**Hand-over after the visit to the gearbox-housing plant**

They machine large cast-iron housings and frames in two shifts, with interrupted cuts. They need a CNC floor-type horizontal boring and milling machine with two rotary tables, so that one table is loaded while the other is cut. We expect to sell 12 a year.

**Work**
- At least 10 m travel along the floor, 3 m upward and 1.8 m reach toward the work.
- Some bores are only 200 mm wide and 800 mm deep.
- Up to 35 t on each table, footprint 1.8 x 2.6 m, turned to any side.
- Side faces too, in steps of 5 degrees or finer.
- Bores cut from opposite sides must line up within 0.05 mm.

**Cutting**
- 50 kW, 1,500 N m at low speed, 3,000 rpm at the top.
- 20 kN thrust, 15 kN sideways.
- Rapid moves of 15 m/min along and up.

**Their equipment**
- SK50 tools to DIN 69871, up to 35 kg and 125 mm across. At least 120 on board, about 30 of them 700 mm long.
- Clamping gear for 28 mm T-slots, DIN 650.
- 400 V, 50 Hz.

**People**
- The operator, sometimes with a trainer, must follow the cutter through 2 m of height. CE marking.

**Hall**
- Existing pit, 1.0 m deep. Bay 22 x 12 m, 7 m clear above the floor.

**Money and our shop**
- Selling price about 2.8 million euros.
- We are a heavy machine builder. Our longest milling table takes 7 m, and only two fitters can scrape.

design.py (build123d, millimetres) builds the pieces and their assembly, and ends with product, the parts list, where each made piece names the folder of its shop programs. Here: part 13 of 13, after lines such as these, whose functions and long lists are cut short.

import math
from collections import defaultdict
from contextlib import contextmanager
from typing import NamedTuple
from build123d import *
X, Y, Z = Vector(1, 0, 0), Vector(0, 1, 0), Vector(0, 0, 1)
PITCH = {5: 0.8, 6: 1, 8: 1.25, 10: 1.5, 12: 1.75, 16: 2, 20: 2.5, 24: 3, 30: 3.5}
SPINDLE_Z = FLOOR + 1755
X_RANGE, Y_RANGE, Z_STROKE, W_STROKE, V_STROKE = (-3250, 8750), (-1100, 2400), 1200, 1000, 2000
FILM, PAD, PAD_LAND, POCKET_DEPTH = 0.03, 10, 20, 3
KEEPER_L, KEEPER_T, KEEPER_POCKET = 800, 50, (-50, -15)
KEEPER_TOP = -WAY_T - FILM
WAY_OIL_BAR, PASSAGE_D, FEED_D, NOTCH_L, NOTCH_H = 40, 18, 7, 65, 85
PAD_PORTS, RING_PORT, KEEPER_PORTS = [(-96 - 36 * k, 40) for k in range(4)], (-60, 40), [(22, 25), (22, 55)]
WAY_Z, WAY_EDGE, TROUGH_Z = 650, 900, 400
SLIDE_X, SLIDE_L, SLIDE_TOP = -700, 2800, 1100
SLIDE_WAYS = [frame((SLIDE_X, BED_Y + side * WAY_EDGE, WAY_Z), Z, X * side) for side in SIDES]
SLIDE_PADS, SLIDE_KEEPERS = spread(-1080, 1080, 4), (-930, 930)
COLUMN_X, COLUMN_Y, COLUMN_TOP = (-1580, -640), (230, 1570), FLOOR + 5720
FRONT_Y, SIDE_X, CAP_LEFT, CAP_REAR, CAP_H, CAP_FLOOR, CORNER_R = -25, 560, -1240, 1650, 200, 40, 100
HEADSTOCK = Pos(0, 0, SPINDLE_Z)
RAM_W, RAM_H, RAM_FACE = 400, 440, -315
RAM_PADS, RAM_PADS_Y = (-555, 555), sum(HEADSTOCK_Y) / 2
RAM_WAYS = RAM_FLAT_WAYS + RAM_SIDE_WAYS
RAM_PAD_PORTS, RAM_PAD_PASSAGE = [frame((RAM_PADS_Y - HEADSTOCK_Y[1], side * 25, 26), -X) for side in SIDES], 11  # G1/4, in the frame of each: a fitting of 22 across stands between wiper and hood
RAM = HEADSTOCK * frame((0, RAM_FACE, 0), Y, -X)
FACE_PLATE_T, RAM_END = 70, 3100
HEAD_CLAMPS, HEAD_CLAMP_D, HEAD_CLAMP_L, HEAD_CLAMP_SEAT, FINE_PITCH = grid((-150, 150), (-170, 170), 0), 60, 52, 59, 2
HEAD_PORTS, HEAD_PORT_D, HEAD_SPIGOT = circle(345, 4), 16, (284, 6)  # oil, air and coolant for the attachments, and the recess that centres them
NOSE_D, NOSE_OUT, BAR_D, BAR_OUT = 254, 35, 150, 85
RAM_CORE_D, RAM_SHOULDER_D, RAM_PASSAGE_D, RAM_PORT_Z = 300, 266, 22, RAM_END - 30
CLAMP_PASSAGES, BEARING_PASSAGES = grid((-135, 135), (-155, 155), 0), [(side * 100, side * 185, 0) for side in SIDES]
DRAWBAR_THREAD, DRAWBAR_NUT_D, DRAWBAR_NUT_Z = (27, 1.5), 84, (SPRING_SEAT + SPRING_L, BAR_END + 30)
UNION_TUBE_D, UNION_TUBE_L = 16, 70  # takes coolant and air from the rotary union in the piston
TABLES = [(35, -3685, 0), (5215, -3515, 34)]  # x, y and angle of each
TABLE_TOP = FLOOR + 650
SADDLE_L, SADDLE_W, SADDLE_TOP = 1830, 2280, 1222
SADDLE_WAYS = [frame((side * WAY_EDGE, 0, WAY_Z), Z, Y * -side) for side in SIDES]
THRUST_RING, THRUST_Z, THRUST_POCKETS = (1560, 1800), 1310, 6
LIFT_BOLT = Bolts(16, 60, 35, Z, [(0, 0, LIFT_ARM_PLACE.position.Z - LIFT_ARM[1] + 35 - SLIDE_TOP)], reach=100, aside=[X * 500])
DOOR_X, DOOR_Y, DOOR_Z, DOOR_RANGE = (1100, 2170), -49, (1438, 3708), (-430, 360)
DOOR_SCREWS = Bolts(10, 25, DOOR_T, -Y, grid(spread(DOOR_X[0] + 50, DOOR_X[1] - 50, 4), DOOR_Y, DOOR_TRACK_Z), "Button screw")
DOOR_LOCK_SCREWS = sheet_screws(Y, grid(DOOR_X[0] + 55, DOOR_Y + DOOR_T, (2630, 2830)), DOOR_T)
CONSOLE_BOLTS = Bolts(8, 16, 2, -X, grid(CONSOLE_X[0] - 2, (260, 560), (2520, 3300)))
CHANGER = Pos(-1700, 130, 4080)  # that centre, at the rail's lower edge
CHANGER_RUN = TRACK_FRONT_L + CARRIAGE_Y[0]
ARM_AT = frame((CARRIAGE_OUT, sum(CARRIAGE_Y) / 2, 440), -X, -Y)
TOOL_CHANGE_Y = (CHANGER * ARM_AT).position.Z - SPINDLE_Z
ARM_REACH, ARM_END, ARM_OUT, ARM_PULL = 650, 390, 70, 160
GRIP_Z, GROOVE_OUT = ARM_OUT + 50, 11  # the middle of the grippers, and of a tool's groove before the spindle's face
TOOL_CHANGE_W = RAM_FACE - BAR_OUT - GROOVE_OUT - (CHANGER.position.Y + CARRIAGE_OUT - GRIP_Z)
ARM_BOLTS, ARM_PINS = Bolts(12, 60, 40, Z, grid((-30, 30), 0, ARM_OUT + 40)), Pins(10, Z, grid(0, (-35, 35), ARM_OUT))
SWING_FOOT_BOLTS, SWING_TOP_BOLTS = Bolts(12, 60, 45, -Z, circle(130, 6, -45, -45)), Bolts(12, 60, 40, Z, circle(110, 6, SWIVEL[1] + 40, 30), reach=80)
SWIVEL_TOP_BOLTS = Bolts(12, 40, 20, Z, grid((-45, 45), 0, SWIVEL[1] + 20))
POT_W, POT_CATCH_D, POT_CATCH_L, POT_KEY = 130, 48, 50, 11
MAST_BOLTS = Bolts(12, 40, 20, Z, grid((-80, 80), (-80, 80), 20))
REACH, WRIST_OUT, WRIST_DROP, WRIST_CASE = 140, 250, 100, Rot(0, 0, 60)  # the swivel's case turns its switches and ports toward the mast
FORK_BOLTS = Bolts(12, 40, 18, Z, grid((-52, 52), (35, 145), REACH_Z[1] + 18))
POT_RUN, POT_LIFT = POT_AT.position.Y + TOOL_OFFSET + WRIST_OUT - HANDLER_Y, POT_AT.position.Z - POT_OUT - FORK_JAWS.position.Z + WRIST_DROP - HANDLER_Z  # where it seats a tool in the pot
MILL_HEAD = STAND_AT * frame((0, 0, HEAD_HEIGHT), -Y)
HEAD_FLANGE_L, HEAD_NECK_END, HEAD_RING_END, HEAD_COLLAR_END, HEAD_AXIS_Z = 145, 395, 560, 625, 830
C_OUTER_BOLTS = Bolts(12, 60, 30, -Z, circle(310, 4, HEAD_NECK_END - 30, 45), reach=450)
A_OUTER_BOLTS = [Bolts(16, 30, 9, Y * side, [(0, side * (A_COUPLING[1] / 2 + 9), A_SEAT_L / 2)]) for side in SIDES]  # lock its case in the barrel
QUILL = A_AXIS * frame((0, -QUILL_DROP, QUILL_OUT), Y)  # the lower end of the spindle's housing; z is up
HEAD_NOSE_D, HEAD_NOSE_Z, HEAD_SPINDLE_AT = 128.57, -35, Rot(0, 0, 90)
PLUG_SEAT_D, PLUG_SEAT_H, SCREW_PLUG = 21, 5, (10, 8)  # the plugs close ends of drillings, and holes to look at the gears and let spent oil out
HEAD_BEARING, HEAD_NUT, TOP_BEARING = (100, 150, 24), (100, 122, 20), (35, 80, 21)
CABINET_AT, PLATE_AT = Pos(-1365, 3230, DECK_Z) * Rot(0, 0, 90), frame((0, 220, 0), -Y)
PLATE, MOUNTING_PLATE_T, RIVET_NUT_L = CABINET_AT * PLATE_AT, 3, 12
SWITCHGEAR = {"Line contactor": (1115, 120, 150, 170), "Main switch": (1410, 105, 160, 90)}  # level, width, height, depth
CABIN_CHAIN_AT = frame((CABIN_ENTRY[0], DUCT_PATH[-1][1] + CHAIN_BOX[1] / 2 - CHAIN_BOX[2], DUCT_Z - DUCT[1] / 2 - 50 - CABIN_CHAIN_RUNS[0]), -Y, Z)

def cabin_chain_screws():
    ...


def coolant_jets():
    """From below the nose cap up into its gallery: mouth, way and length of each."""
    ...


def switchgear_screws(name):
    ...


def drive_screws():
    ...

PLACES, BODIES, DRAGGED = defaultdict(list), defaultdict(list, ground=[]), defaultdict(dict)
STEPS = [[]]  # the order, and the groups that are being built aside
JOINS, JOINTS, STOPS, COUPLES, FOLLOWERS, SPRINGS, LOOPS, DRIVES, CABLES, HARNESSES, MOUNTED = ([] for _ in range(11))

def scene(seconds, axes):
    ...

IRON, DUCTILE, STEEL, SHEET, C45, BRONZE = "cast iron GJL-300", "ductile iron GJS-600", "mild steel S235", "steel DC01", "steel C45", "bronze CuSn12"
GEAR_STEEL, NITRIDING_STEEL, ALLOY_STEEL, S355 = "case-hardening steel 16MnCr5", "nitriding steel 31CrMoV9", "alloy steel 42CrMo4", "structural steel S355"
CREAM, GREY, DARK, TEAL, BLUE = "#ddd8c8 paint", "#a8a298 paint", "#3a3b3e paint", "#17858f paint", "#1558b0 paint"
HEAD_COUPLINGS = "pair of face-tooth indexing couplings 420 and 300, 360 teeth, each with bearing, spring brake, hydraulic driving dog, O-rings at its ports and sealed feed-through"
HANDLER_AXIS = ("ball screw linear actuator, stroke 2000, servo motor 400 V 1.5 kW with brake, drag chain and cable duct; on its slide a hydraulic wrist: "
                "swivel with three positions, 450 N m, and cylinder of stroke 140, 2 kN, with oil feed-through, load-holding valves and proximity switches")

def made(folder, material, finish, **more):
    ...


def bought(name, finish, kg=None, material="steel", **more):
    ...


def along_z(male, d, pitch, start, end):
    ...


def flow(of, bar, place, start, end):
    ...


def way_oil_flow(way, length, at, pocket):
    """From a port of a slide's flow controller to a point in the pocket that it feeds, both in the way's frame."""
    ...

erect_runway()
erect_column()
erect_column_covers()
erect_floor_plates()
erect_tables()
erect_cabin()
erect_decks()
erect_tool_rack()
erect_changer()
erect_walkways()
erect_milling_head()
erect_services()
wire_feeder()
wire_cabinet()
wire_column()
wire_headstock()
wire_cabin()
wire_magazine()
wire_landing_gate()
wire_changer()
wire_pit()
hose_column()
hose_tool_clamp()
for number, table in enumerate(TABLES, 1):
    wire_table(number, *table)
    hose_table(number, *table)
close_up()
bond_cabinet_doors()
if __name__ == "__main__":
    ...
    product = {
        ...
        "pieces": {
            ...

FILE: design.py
            "Cabinet": bought("steel enclosure 1100 x 500 x 1800, IP54, with mounting plate, rivet nuts, rails, wiring ducts, earth bar, foam cable entry and roof cooler", CREAM, 210, threads=[hole for bolts in (drive_screws(), *map(switchgear_screws, SWITCHGEAR)) for hole in bolts.at(PLATE_AT).threads(RIVET_NUT_L)]),
            "Left cabinet door": bought("enclosure door 550 x 1740 with seal and lock", CREAM, 18),
            "Right cabinet door": bought("enclosure door 550 x 1740 with seal and lockable switch handle", CREAM, 18),
            "Drives": bought("multi-axis drive 400 V with safe torque off: line module 80 kW, motor modules 132 A, 3 x 30 A, 2 x 18 A, 2 x 5 A and 3 A", DARK, 85, "aluminium"),
            "Main switch": bought("moulded-case breaker 3 x 160 A with lockable door drive", "#c8c8c4 plastic", 2.5, "PA6-GF30 V0"),
            "Line contactor": bought("contactor 3 x 150 A, electronic coil 24 V DC", "#c8c8c4 plastic", 3.6, "PA6-GF30 V0"),
            "Motor starters": bought("starters on a common busbar: pumps 25 A with contactor, fan 1 A, breakers 4 A for supply and cooler", "#c8c8c4 plastic", 2.2, "PA6-GF30 V0"),
            "Power supply": bought("power supply 3 x 400 V to 24 V DC, 40 A", "#8a8d92 plastic", 2.9, "PA6-GF30 V0"),
            "Controller": bought("CNC control unit 24 V with field bus master and digital outputs", "#3a3b3e plastic", 2, "PA6-GF30 V0"),
            "Safety relay": bought("safety relay 24 V, two channels, with delayed contacts", "yellow plastic", 0.4, "PA6-GF30 V0"),
            "Terminal strip": bought("terminal strip with fused 24 V distribution and field bus junction", "#8a8d92 plastic", 2.5, "PA6-GF30 V0"),
            "Column tray": bought("steel cable tray 240 x 70 with bends and branch, 9 m", GREY, 55, STEEL),
            "Hose tray": bought("steel hose tray 58 x 50 with riser and branches, 4.5 m", GREY, 16, STEEL),
            "Runway tray": bought("steel floor tray 150 x 70 with branches, 14 m", GREY, 72, STEEL),
            "Tables tray": bought("steel floor tray 490 x 60 with three branches, 9 m", GREY, 88, STEEL),
            "Top tray": bought("steel cable tray 240 x 70 with bends, 4 m", GREY, 22, STEEL),
            "Feeder tray": bought("steel cable tray 160 x 130 with bends and chain bracket, 1.5 m", GREY, 12, STEEL),
            "Headstock tray": bought("steel cable tray 110 x 60 with bends, 2.8 m", "zinc steel", 10, STEEL),
            "Ram tray": bought("steel cable tray 200 x 60 with branch and chain bracket, 1.7 m", "zinc steel", 8, STEEL),
            "Cabin duct": bought("self-adhesive cable duct 60 x 50 with corners, 2.5 m", "#c8c8c4 plastic", 1, "PVC"),
            "Ladder post": made("ladder_post", STEEL, GREY),
            "Stile": made("stile", STEEL, GREY),
            "Rung": made("rung", STEEL, GREY),
            "Cage hoop": made("cage_hoop", STEEL, "#6c6a6a paint"),
            "Cage bar": made("cage_bar", STEEL, "#6c6a6a paint"),
            "Cage roof": made("cage_roof", STEEL, "#6c6a6a paint"),
            "Cable duct a": made("cable_duct_a", STEEL, CREAM),
            "Cable duct b": made("cable_duct_b", STEEL, CREAM),
            "Cable duct c": made("cable_duct_c", STEEL, CREAM),
            "Chain box": made("chain_box", STEEL, GREY),
            "Cabin chain": bought("drag chain 34 x 120 inside, R 90, travel 2400", "black plastic", 7, "PA6-GF30", threads=cabin_chain_screws().at(CABIN_CHAIN_AT.inverse()).threads()),
            "Guide bar": made("guide_bar", C45, "steel"),
            "Guide shoe": made("guide_shoe", S355, GREY),
            "Lift cylinder": bought("hydraulic plunger cylinder 63 x 2400, 160 bar, with pilot check valve and rupture valve in its foot", "black paint", 42),
            "Lift rod": bought("hydraulic plunger cylinder 63 x 2400, 160 bar, with pilot check valve and rupture valve in its foot", "chrome", 62, threads=LIFT_BOLT.threads()),
            "Lift arm": made("lift_arm", S355, CREAM),
            "Lift beam": made("lift_beam", S355, CREAM),
            "Cabin side beam": made("cabin_side_beam", STEEL, CREAM),
            "Door beam": made("door_beam", STEEL, GREY),
            "Beam cap": made("beam_cap", STEEL, CREAM),
            "Cabin post": made("cabin_post", STEEL, CREAM),
            "Cabin plate": made("cabin_plate", STEEL, GREY),
            "Cabin left wall": made("cabin_left_wall", SHEET, "#85827c paint"),
            "Cabin right wall": made("cabin_right_wall", SHEET, CREAM),
            "Cabin rear wall": made("cabin_rear_wall", SHEET, CREAM),
            "Rear door": made("rear_door", SHEET, CREAM),
            "Post hinge leaf": bought("weld-on continuous hinge 80 x 2000 x 3", CREAM, 2.4, STEEL),
            "Door hinge leaf": bought("weld-on continuous hinge 80 x 2000 x 3", CREAM, 2.4, STEEL),
            "Bay post": made("bay_post", STEEL, CREAM),
            "Bay long rail": made("bay_long_rail", STEEL, CREAM),
            "Bay short rail": made("bay_short_rail", STEEL, CREAM),
            "Bay strut": made("bay_strut", STEEL, CREAM),
            "Bay sheet": made("bay_sheet", SHEET, CREAM),
            "Bay side pane": made("bay_side_pane", "PC", "clear brown"),
            "Bay end pane": made("bay_end_pane", "PC", "clear brown"),
            "Cabin door": made("cabin_door", STEEL, "#b4aea6 paint"),
            "Door pane": made("door_pane", "PC", "clear"),
            "Window gasket": bought("glazing rubber for 3 sheet and 6 pane, joined to a ring", "black rubber", 0.8, "rubber EPDM"),
            "Door track": bought("telescopic roller track 43 x 1160 with runner 1050, 3 kN", "zinc steel", 3),
            "Door runner": bought("telescopic roller track 43 x 1160 with runner 1050, 3 kN", "zinc steel", 6, threads=DOOR_SCREWS.threads()),
            "Door hood": made("door_hood", SHEET, "#e4e2dc paint"),
            "Door sill": made("door_sill", STEEL, GREY),
            "Door lock": bought("sliding door lock with recessed pull, 86 x 265", "stainless steel", 0.9, threads=DOOR_LOCK_SCREWS.threads()),
            "Door switch": bought("safety door switch with guard locking, two slots, spring bolt 2000 N, 24 V release, two channels, escape release", "yellow plastic", 0.3, "PBT-GF30"),
            "Door tongue": made("door_tongue", S355, GREY),
            "Console": bought("CNC console 24 V, 15 inch, with machine panel and emergency stop", "#4a4b4f paint", 32, threads=CONSOLE_BOLTS.threads()),
            "Stop button": bought("CNC console 24 V, 15 inch, with machine panel and emergency stop", "red plastic", 0.05, "PA6"),
            "Pendant": bought("handwheel pendant 85 x 190, 8 axes, 100 pulses, 24 V, with stop button", "black plastic", 0.8, "ABS"),
            "Front track": made("front_track", DUCTILE, "#7f8790 paint"),
            "Swing track": made("swing_track", DUCTILE, "#7f8790 paint"),
            "Track stop": made("track_stop", STEEL, "#6c6a6a paint"),
            "Swivel bracket": made("swivel_bracket", DUCTILE, DARK),
            "Swivel case": bought("helical hydraulic rotary actuator 180, 450 N m at 100 bar, bearings for 5 kN m of tilt, with load-holding valve and proximity switches", DARK, 22, threads=SWING_FOOT_BOLTS.threads()),
            "Swivel flange": bought("helical hydraulic rotary actuator 180, 450 N m at 100 bar, bearings for 5 kN m of tilt, with load-holding valve and proximity switches", "steel", 8, threads=SWING_TOP_BOLTS.threads() + SWIVEL_TOP_BOLTS.threads()),
            "Shuttle rack": bought("rack and pinion set, module 2, 50 teeth, racks of 87", "blackened steel"),
            "Shuttle pinion": bought("rack and pinion set, module 2, 50 teeth, racks of 87", "blackened steel"),
            "Shuttle motor case": bought("servo gearmotor 400 V 750 W, ratio 40, 90 N m", "black paint", 7),
            "Shuttle motor shaft": bought("servo gearmotor 400 V 750 W, ratio 40, 90 N m", "steel", 1),
            "Changer carriage": made("changer_carriage", DUCTILE, TEAL),
            "Changer hood": made("changer_hood", SHEET, TEAL),
            "Changer hood end": made("changer_hood_end", SHEET, TEAL),
            "Tie bar": made("tie_bar", STEEL, TEAL),
            "Arm cylinder": bought("hydraulic swivel cylinder 135 x 160 with keyed piston and proximity switches, 8 cm2 at 160 bar; its rotary actuator turns 180 degrees with 400 N m", TEAL, 27),
            "Arm piston": bought("hydraulic swivel cylinder 135 x 160 with keyed piston and proximity switches, 8 cm2 at 160 bar; its rotary actuator turns 180 degrees with 400 N m", "chrome", 25),
            "Arm swivel flange": bought("hydraulic swivel cylinder 135 x 160 with keyed piston and proximity switches, 8 cm2 at 160 bar; its rotary actuator turns 180 degrees with 400 N m", "steel", 5, threads=ARM_BOLTS.threads()),
            "Carriage cover": made("carriage_cover", "aluminium 6061-T6", "#5d5852 paint"),
            "Pot bracket": made("pot_bracket", DUCTILE, TEAL),
            "Tool pot": made("tool_pot", "aluminium 7075-T6", "aluminium"),
            "Pot catch": bought("pull stud retainer SK50 with four sprung balls, M48 x 2 with thread lock, lets go at 1100 N", "blackened steel", threads=along_z(True, POT_CATCH_D, FINE_PITCH, -POT_CATCH_L, 0)),
            "Changer arm": made("changer_arm", "aluminium 7075-T6", TEAL),
            "Gripper": made("gripper", C45, "blackened steel"),
            "Gripper jaw": made("gripper_jaw", ALLOY_STEEL, "blackened steel"),
            "Jaw pivot": bought("shoulder screw ISO 7379, 16 x 16, M12", "blackened steel", threads=along_z(True, 12, PITCH[12], 0, -18)),
            "Jaw spring": made("jaw_spring", "spring steel", "blackened steel"),
            "Valve box": bought("hydraulic valve station 24 V, six NG6 valves, in its box", "#1d1e20 paint", 38),
            "Outer rack post": made("outer_rack_post", STEEL, "#7d7b74 paint"),
            "Inner rack post": made("inner_rack_post", STEEL, "#7d7b74 paint"),
            "Post rib": made("post_rib", STEEL, GREY),
            "Shelf": made("shelf", STEEL, DARK),
            "Top shelf": made("top_shelf", STEEL, DARK),
            "Middle post": made("middle_post", S355, DARK),
            "Short tool": bought("SK50 holder with end mill 20", "blackened steel"),
            "Cutter": bought("SK50 arbor with face mill 125", "steel"),
            "Boring bar": bought("SK50 boring bar 50 x 500", "blackened steel"),
            "Drill": bought("SK50 holder with drill 28", "blackened steel"),
            "Handler track": bought("ball screw linear actuator, stroke 2900, servo motor 400 V 1.5 kW, with drag chain", "aluminium", 104, "aluminium"),
            "Handler truck": bought("ball screw linear actuator, stroke 2900, servo motor 400 V 1.5 kW, with drag chain", "aluminium", 9, "aluminium", threads=MAST_BOLTS.at(Pos(0, 0, 150)).threads()),
            "Handler mast": bought(HANDLER_AXIS, "aluminium", 68, "aluminium"),
            "Handler slide": bought(HANDLER_AXIS, "aluminium", 31, "aluminium"),
            "Reach guide": bought(HANDLER_AXIS, "steel", 15),
            "Reach slide": bought(HANDLER_AXIS, "aluminium", 3, "aluminium", threads=FORK_BOLTS.threads()),
            "Handler fork": made("handler_fork", C45, "blackened steel"),
            "Fork jaw": made("fork_jaw", ALLOY_STEEL, "blackened steel"),
            "End guard": bought("mesh guard panel 1920 x 1895 on foot plates", "#5f5d5a paint", 36),
            "Side guard": bought("mesh guard panel 3700 x 1895 on foot plates", "#5f5d5a paint", 64),
            "Gate frame": bought("mesh gate 655 x 1895 in its frame, with 24 V two-channel interlock switch and guard locking", "#5f5d5a paint", 11),
            "Landing frame": bought("mesh gate 655 x 1895 in its frame, with 24 V two-channel interlock switch and guard locking", "#5f5d5a paint", 20),
            "Gate": bought("mesh gate 655 x 1895 in its frame, with 24 V two-channel interlock switch and guard locking", "#5f5d5a paint", 11),
            "Side plinth": made("side_plinth", "concrete", "#b3ad9c paint"),
            "Side floor plate": made("side_floor_plate", IRON, "steel"),
            "Middle plinth": made("middle_plinth", "concrete", "#b3ad9c paint"),
            "Middle floor plate": made("middle_floor_plate", IRON, "steel"),
            "Anchor plug": made("anchor_plug", STEEL, "steel"),
            "Slot cover": bought("T-slot filler strip 28 x 52, cut to 1740", "aluminium", 1.3, "aluminium 6063-T6"),
            "Grating bearer": made("grating_bearer", STEEL, DARK),
            "Grating stop": made("grating_stop", STEEL, DARK),
            "Side grating": bought("pressed steel grating 320 x 2030 x 35", DARK, 22),
            "Wide side grating": bought("pressed steel grating 440 x 2030 x 35", DARK, 30),
            "Walk grating": bought("pressed steel grating 700 x 600 x 35", "#7c7c7e paint", 13),
            "Narrow walk grating": bought("pressed steel grating 2380 x 300 x 35", "#7c7c7e paint", 21),
            "Walkway arm": made("walkway_arm", STEEL, DARK),
            "Walkway beam": made("walkway_beam", STEEL, DARK),
            "Short walkway beam": made("short_walkway_beam", STEEL, DARK),
            "Screen rail": made("screen_rail", STEEL, BLUE),
            "Screen post": made("screen_post", STEEL, BLUE),
            "Screen sheet": made("screen_sheet", SHEET, "#ebe7d6 paint"),
            "Conveyor": bought("hinged-belt chip conveyor 330 wide, 17 m, with geared motor 400 V 0.75 kW", GREY, 1500),
            "Conveyor shaft": bought("hinged-belt chip conveyor 330 wide, 17 m, with geared motor 400 V 0.75 kW", "steel", 14),
            "Head base": made("head_base", DUCTILE, "#109c96 paint"),
            "Head body": made("head_body", DUCTILE, "#109c96 paint"),
            "Head quill": made("head_quill", DUCTILE, "#109c96 paint"),
            "Head spindle": made("head_spindle", GEAR_STEEL, "steel"),
            "Input shaft": made("input_shaft", GEAR_STEEL, "steel"),
            "Cross shaft": made("cross_shaft", ALLOY_STEEL, "steel"),
            "Mitre gear": made("mitre_gear", NITRIDING_STEEL, "steel"),
            "Bearing 3312 outer ring": bought("sealed double-row angular contact bearing 3312, 60 x 130 x 54", "steel", 1.7),
            "Bearing 3312 inner ring": bought("sealed double-row angular contact bearing 3312, 60 x 130 x 54", "steel", 1.5),
            "Circlip 60": bought("circlip DIN 471, 60 x 2", "blackened steel", 0.013, "spring steel", flexible=True),
            "Circlip 130": bought("circlip DIN 472, 130 x 4", "blackened steel", 0.08, "spring steel"),
            "Lock nut M100": bought("precision lock nut M100 x 2, 122 x 20", "blackened steel", 0.55, threads=along_z(False, HEAD_NUT[0], FINE_PITCH, 0, HEAD_NUT[2])),
            "Bearing 307 outer ring": bought("cylindrical roller bearing NUP 307 E, 35 x 80 x 21, 75 kN", "steel", 0.27),
            "Bearing 307 inner ring": bought("cylindrical roller bearing NUP 307 E, 35 x 80 x 21, 75 kN", "steel", 0.24),
            "Circlip 35": bought("circlip DIN 471, 35 x 1.5", "blackened steel", 0.004, "spring steel", flexible=True),
            "Quill nose cap": made("quill_nose_cap", C45, "blackened steel"),
            "Quill top cap": made("quill_top_cap", C45, "blackened steel"),
            "Head lid": made("head_lid", SHEET, "#4d5a63 paint"),
            "Screw plug": bought("hexagon socket screw plug M10 x 8, with thread sealant", "blackened steel", threads=along_z(True, SCREW_PLUG[0], PITCH[SCREW_PLUG[0]], 0, -SCREW_PLUG[1])),
            "Head stud": bought("clamping stud M20 for spring pull clamp", "steel", 0.2, threads=along_z(True, 20, 2.5, 0, 30)),
            "C coupling case": bought(HEAD_COUPLINGS, "blackened steel", 85, threads=C_OUTER_BOLTS.at(Pos(0, 0, -HEAD_NECK_END)).threads()),
            "C coupling rotor": bought(HEAD_COUPLINGS, "steel", 30),
            "A coupling case": bought(HEAD_COUPLINGS, "blackened steel", 14, threads=[hole for bolts in A_OUTER_BOLTS for hole in bolts.threads()]),
            "A coupling rotor": bought(HEAD_COUPLINGS, "steel", 8),
            "Coupling dog": bought(HEAD_COUPLINGS, "steel", 0.06),
            "Head bearing outer ring": bought("angular contact bearing 7020, 100 x 150 x 24, P4", "steel", 0.6),
            "Head bearing inner ring": bought("angular contact bearing 7020, 100 x 150 x 24, P4", "steel", 0.7),
            "Head stand": made("head_stand", IRON, GREY),
            "Button screw M6x12": {"bought": "ISO7380 M6x12"},
            "Button screw M10x25": {"bought": "ISO7380 M10x25"},
            "Screw M8x16": {"bought": "ISO4762 M8x16"},
            "Screw M8x25": {"bought": "ISO4762 M8x25"},
            "Screw M10x70": {"bought": "ISO4762 M10x70"},
            "Screw M12x40": {"bought": "ISO4762 M12x40"},
            "Screw M12x60": {"bought": "ISO4762 M12x60"},
            "Screw M16x30": {"bought": "ISO4762 M16x30"},
            "Screw M16x50": {"bought": "ISO4762 M16x50"},
            "Screw M16x60": {"bought": "ISO4762 M16x60"},
            "Screw M20x220": {"bought": "ISO4762 M20x220"},
            "Screw M24x50": {"bought": "ISO4762 M24x50"},
            "Screw M24x90": {"bought": "ISO4762 M24x90"},
            "Screw M24x300": {"bought": "ISO4762 M24x300"},
            "Screw M30x130": {"bought": "ISO4762 M30x130"},
        },
        "bodies": BODIES,
        "joins": JOINS,
        "joints": JOINTS,
        "stops": STOPS,
        "loops": LOOPS,
        "couples": COUPLES,
        "followers": FOLLOWERS,
        "springs": SPRINGS,
        "drives": DRIVES,
        "tools": [
            {"on": "Boring spindle-1", "at": [0, RAM_FACE - BAR_OUT, SPINDLE_Z], "payload_kg": 35},
            *({"on": f"Table top-{k}", "at": [x, y, TABLE_TOP], "payload_kg": 40000} for k, (x, y, _) in enumerate(TABLES, 1)),
            {"on": "Gripper-1", "at": list((CHANGER * ARM_AT * Pos(ARM_REACH, 0, GRIP_Z)).position), "payload_kg": 35},
        ],
        # Supplies: the hall gives 3 x 400 V 50 Hz, 195 kVA, 280 A, to a floor cabinet that stands apart and is left out
        #   column: 160 A on 3 x 95 mm2 and earth, with field bus and stop circuit, from the supply box through the X drag chain to the cabinet's main switch; straps earth its doors
        #   drives: line contactor, line module, 600 V DC, 135 A.   control and light: power supply, 24 V DC, 40 A, fused on the terminal strip
        # Motors, each on its own drive module; a servo's hybrid cable also carries its encoder and brake
        #   spindle 60 kW, 3 x 95 mm2, with encoder; Z and W, 4 x 10 mm2: through the Y drag chain and, but for Z, on through the Z drag chain
        #   X a and b, 4 x 2.5 mm2, with 24 V brakes: into the slide's well.   Y, 4 x 10 mm2, with its 24 V brake: from the tray under the cap
        #   handler run and lift, with a 24 V brake, 4 x 1.5 mm2: under the magazine deck.   shuttle, 4 x 1.5 mm2: down the changer's conduit
        #   from the floor cabinet, by the table box: V 1 and 2, 4 x 10 mm2; B 1 and 2, a and b, 4 x 2.5 mm2, with 24 V brakes, through the tables' drag chains
        # On starters: power pack 11 kW, 4 x 4 mm2; spindle fan 0.3 kW, 4 x 1.5 mm2; from the floor cabinet, two way oil units 4 kW and the conveyor 0.75 kW
        # 24 V: floodlight 100 W; on the field bus, the valves (1.3 A) and pressure switches of ram valves (range shift, tool release, head clamps, head indexing),
        #   power pack (cabin lift, counterbalance), valve box (changer swing, arm pull, arm turn, pot tilt, handler swing and reach) and oil units (table clamps)
        #   the flow controllers' pressure switches report to power pack and oil unit; two proximity switches on each of the changer's actuators to the valve box
        # Inputs of the drives: absolute scales of X, Y, Z, V and B; spindle sensor
        # Safety relay, two channels: stop buttons of console and pendant, and the two door switches, through the cabin chain; the magazine gate's interlock;
        #   the floor cabinet's stop circuit. It takes the torque off and drops the line contactor. The landing gate's interlock, on the controller's safe inputs, stops the lift
        #   springs lock both doors and both gates; their solenoids (24 V, 0.4 A) release the doors and the landing gate only while the cabin is down
        # Hoses: way oil, coolant and air come from the supply box through the X drag chain to the power pack, which adds power oil and feeds column slide,
        #   counterbalance, cabin lift and valve box, and through the Y and Z drag chains headstock, ram valves and tool clamp
        #   the second oil unit feeds the saddles through the tables' drag chains; every bed drains back to its unit
        "cables": CABLES,
        "harnesses": HARNESSES,
        "order": STEPS[0],
        "stands": False,
        "mounted": MOUNTED,
        "show": [
            scene(1, {"door": DOOR_RANGE[0], "y axis": -300, "v axis 1": 500, "spindle": 360, "conveyor": 40}),
            scene(1, {"z axis": Z_STROKE, "w axis": W_STROKE, "spindle": 1080}),
            scene(0.8, {"z axis": 0, "w axis": 0, "spindle": 1440}),
            scene(1.2, {"y axis": TOOL_CHANGE_Y, "w axis": TOOL_CHANGE_W, "cabin lift": 1300, "b axis 1": 90, "changer swing": 90, "handler run": POT_RUN, "handler lift": POT_LIFT - 200}),
            scene(0.5, {"changer run": CHANGER_RUN, "pot tilt": 90, "handler reach": REACH}),
            scene(0.2, {"arm pull": ARM_PULL, "handler lift": POT_LIFT}),
            scene(0.4, {"arm turn": 180, "handler reach": 0}),
            scene(0.2, {"arm pull": 0, "handler lift": POT_LIFT - 200}),
            scene(0.5, {"changer run": 0, "pot tilt": 0}),
            scene(1.6, {"x axis": TABLES[1][0], "y axis": 0, "w axis": 0, "cabin lift": 0, "changer swing": 0, "b axis 2": 56, "v axis 2": 600, "spindle": 1800}),
            scene(0.8, {"z axis": 900, "w axis": 700, "spindle": 2520}),
        ],
        "spec": {
            "grams": 160_000_000,  # an estimate, without oil: machine 71 t, two tables 42 t, floor plates, walkways and head 17 t, concrete plinths 30 t without their grout
            "size": [None, None, COLUMN_TOP + CAP_H],
            "volts": 400,
            "watts": 156_000,
            "mates": [
                ["Boring spindle-1", "SK50 spindle", [0, RAM_FACE - BAR_OUT, SPINDLE_Z], [0, -1, 0]],
                ["Head spindle-1", "SK50 spindle", list((MILL_HEAD * QUILL * Pos(0, 0, HEAD_NOSE_Z)).position), [0, 0, -1]],
                ["Table top-1", "T-slot 28"],
                ["Side floor plate-2", "T-slot 28"],
            ],
            "flows": [
                way_oil_flow(SLIDE_WAYS[0], SLIDE_L, PAD_PORTS[0], (SLIDE_PADS[0], PAD_PORTS[0][0], PAD - 3)),
                way_oil_flow(SLIDE_WAYS[0], SLIDE_L, KEEPER_PORTS[0], Vector(SLIDE_KEEPERS[0], sum(KEEPER_POCKET) / 2, KEEPER_TOP) + (Y - Z) * 8),
                way_oil_flow(Pos(*TABLES[0][:2]) * SADDLE_WAYS[0], SADDLE_L, RING_PORT, (0, RING_PORT[0], THRUST_Z - WAY_Z - 7)),
                flow("oil", WAY_OIL_BAR, HEADSTOCK * RAM_WAYS[0], RAM_PAD_PORTS[1].position + X * 30, (RAM_PADS[1], 0, PAD - 3)),
                flow("oil", 160, RAM, Vector(CLAMP_PASSAGES[0]) + Z * RAM_PORT_Z, Vector(CLAMP_PASSAGES[0]) + Z * (FACE_PLATE_T - 8)),
                flow("coolant", 30, RAM, (0, 0, DRAWBAR_NUT_Z[1] + UNION_TUBE_L - 5), (0, 0, 10 - BAR_OUT)),
                flow("coolant", 30, MILL_HEAD, Vector(HEAD_PORTS[3]) + Z * 20, (QUILL * Pos(coolant_jets()[0][0] + Z * 4)).position),
            ],
            "loads": [
                {"on": "Boring spindle-1", "newtons": 20000, "way": [0, 1, 0], "at": [0, RAM_FACE - BAR_OUT, SPINDLE_Z]},
                *({"on": f"Table top-{k}", "newtons": 392_000, "way": [0, 0, -1], "at": [x, y, TABLE_TOP]} for k, (x, y, _) in enumerate(TABLES, 1)),
            ],
        },
    }
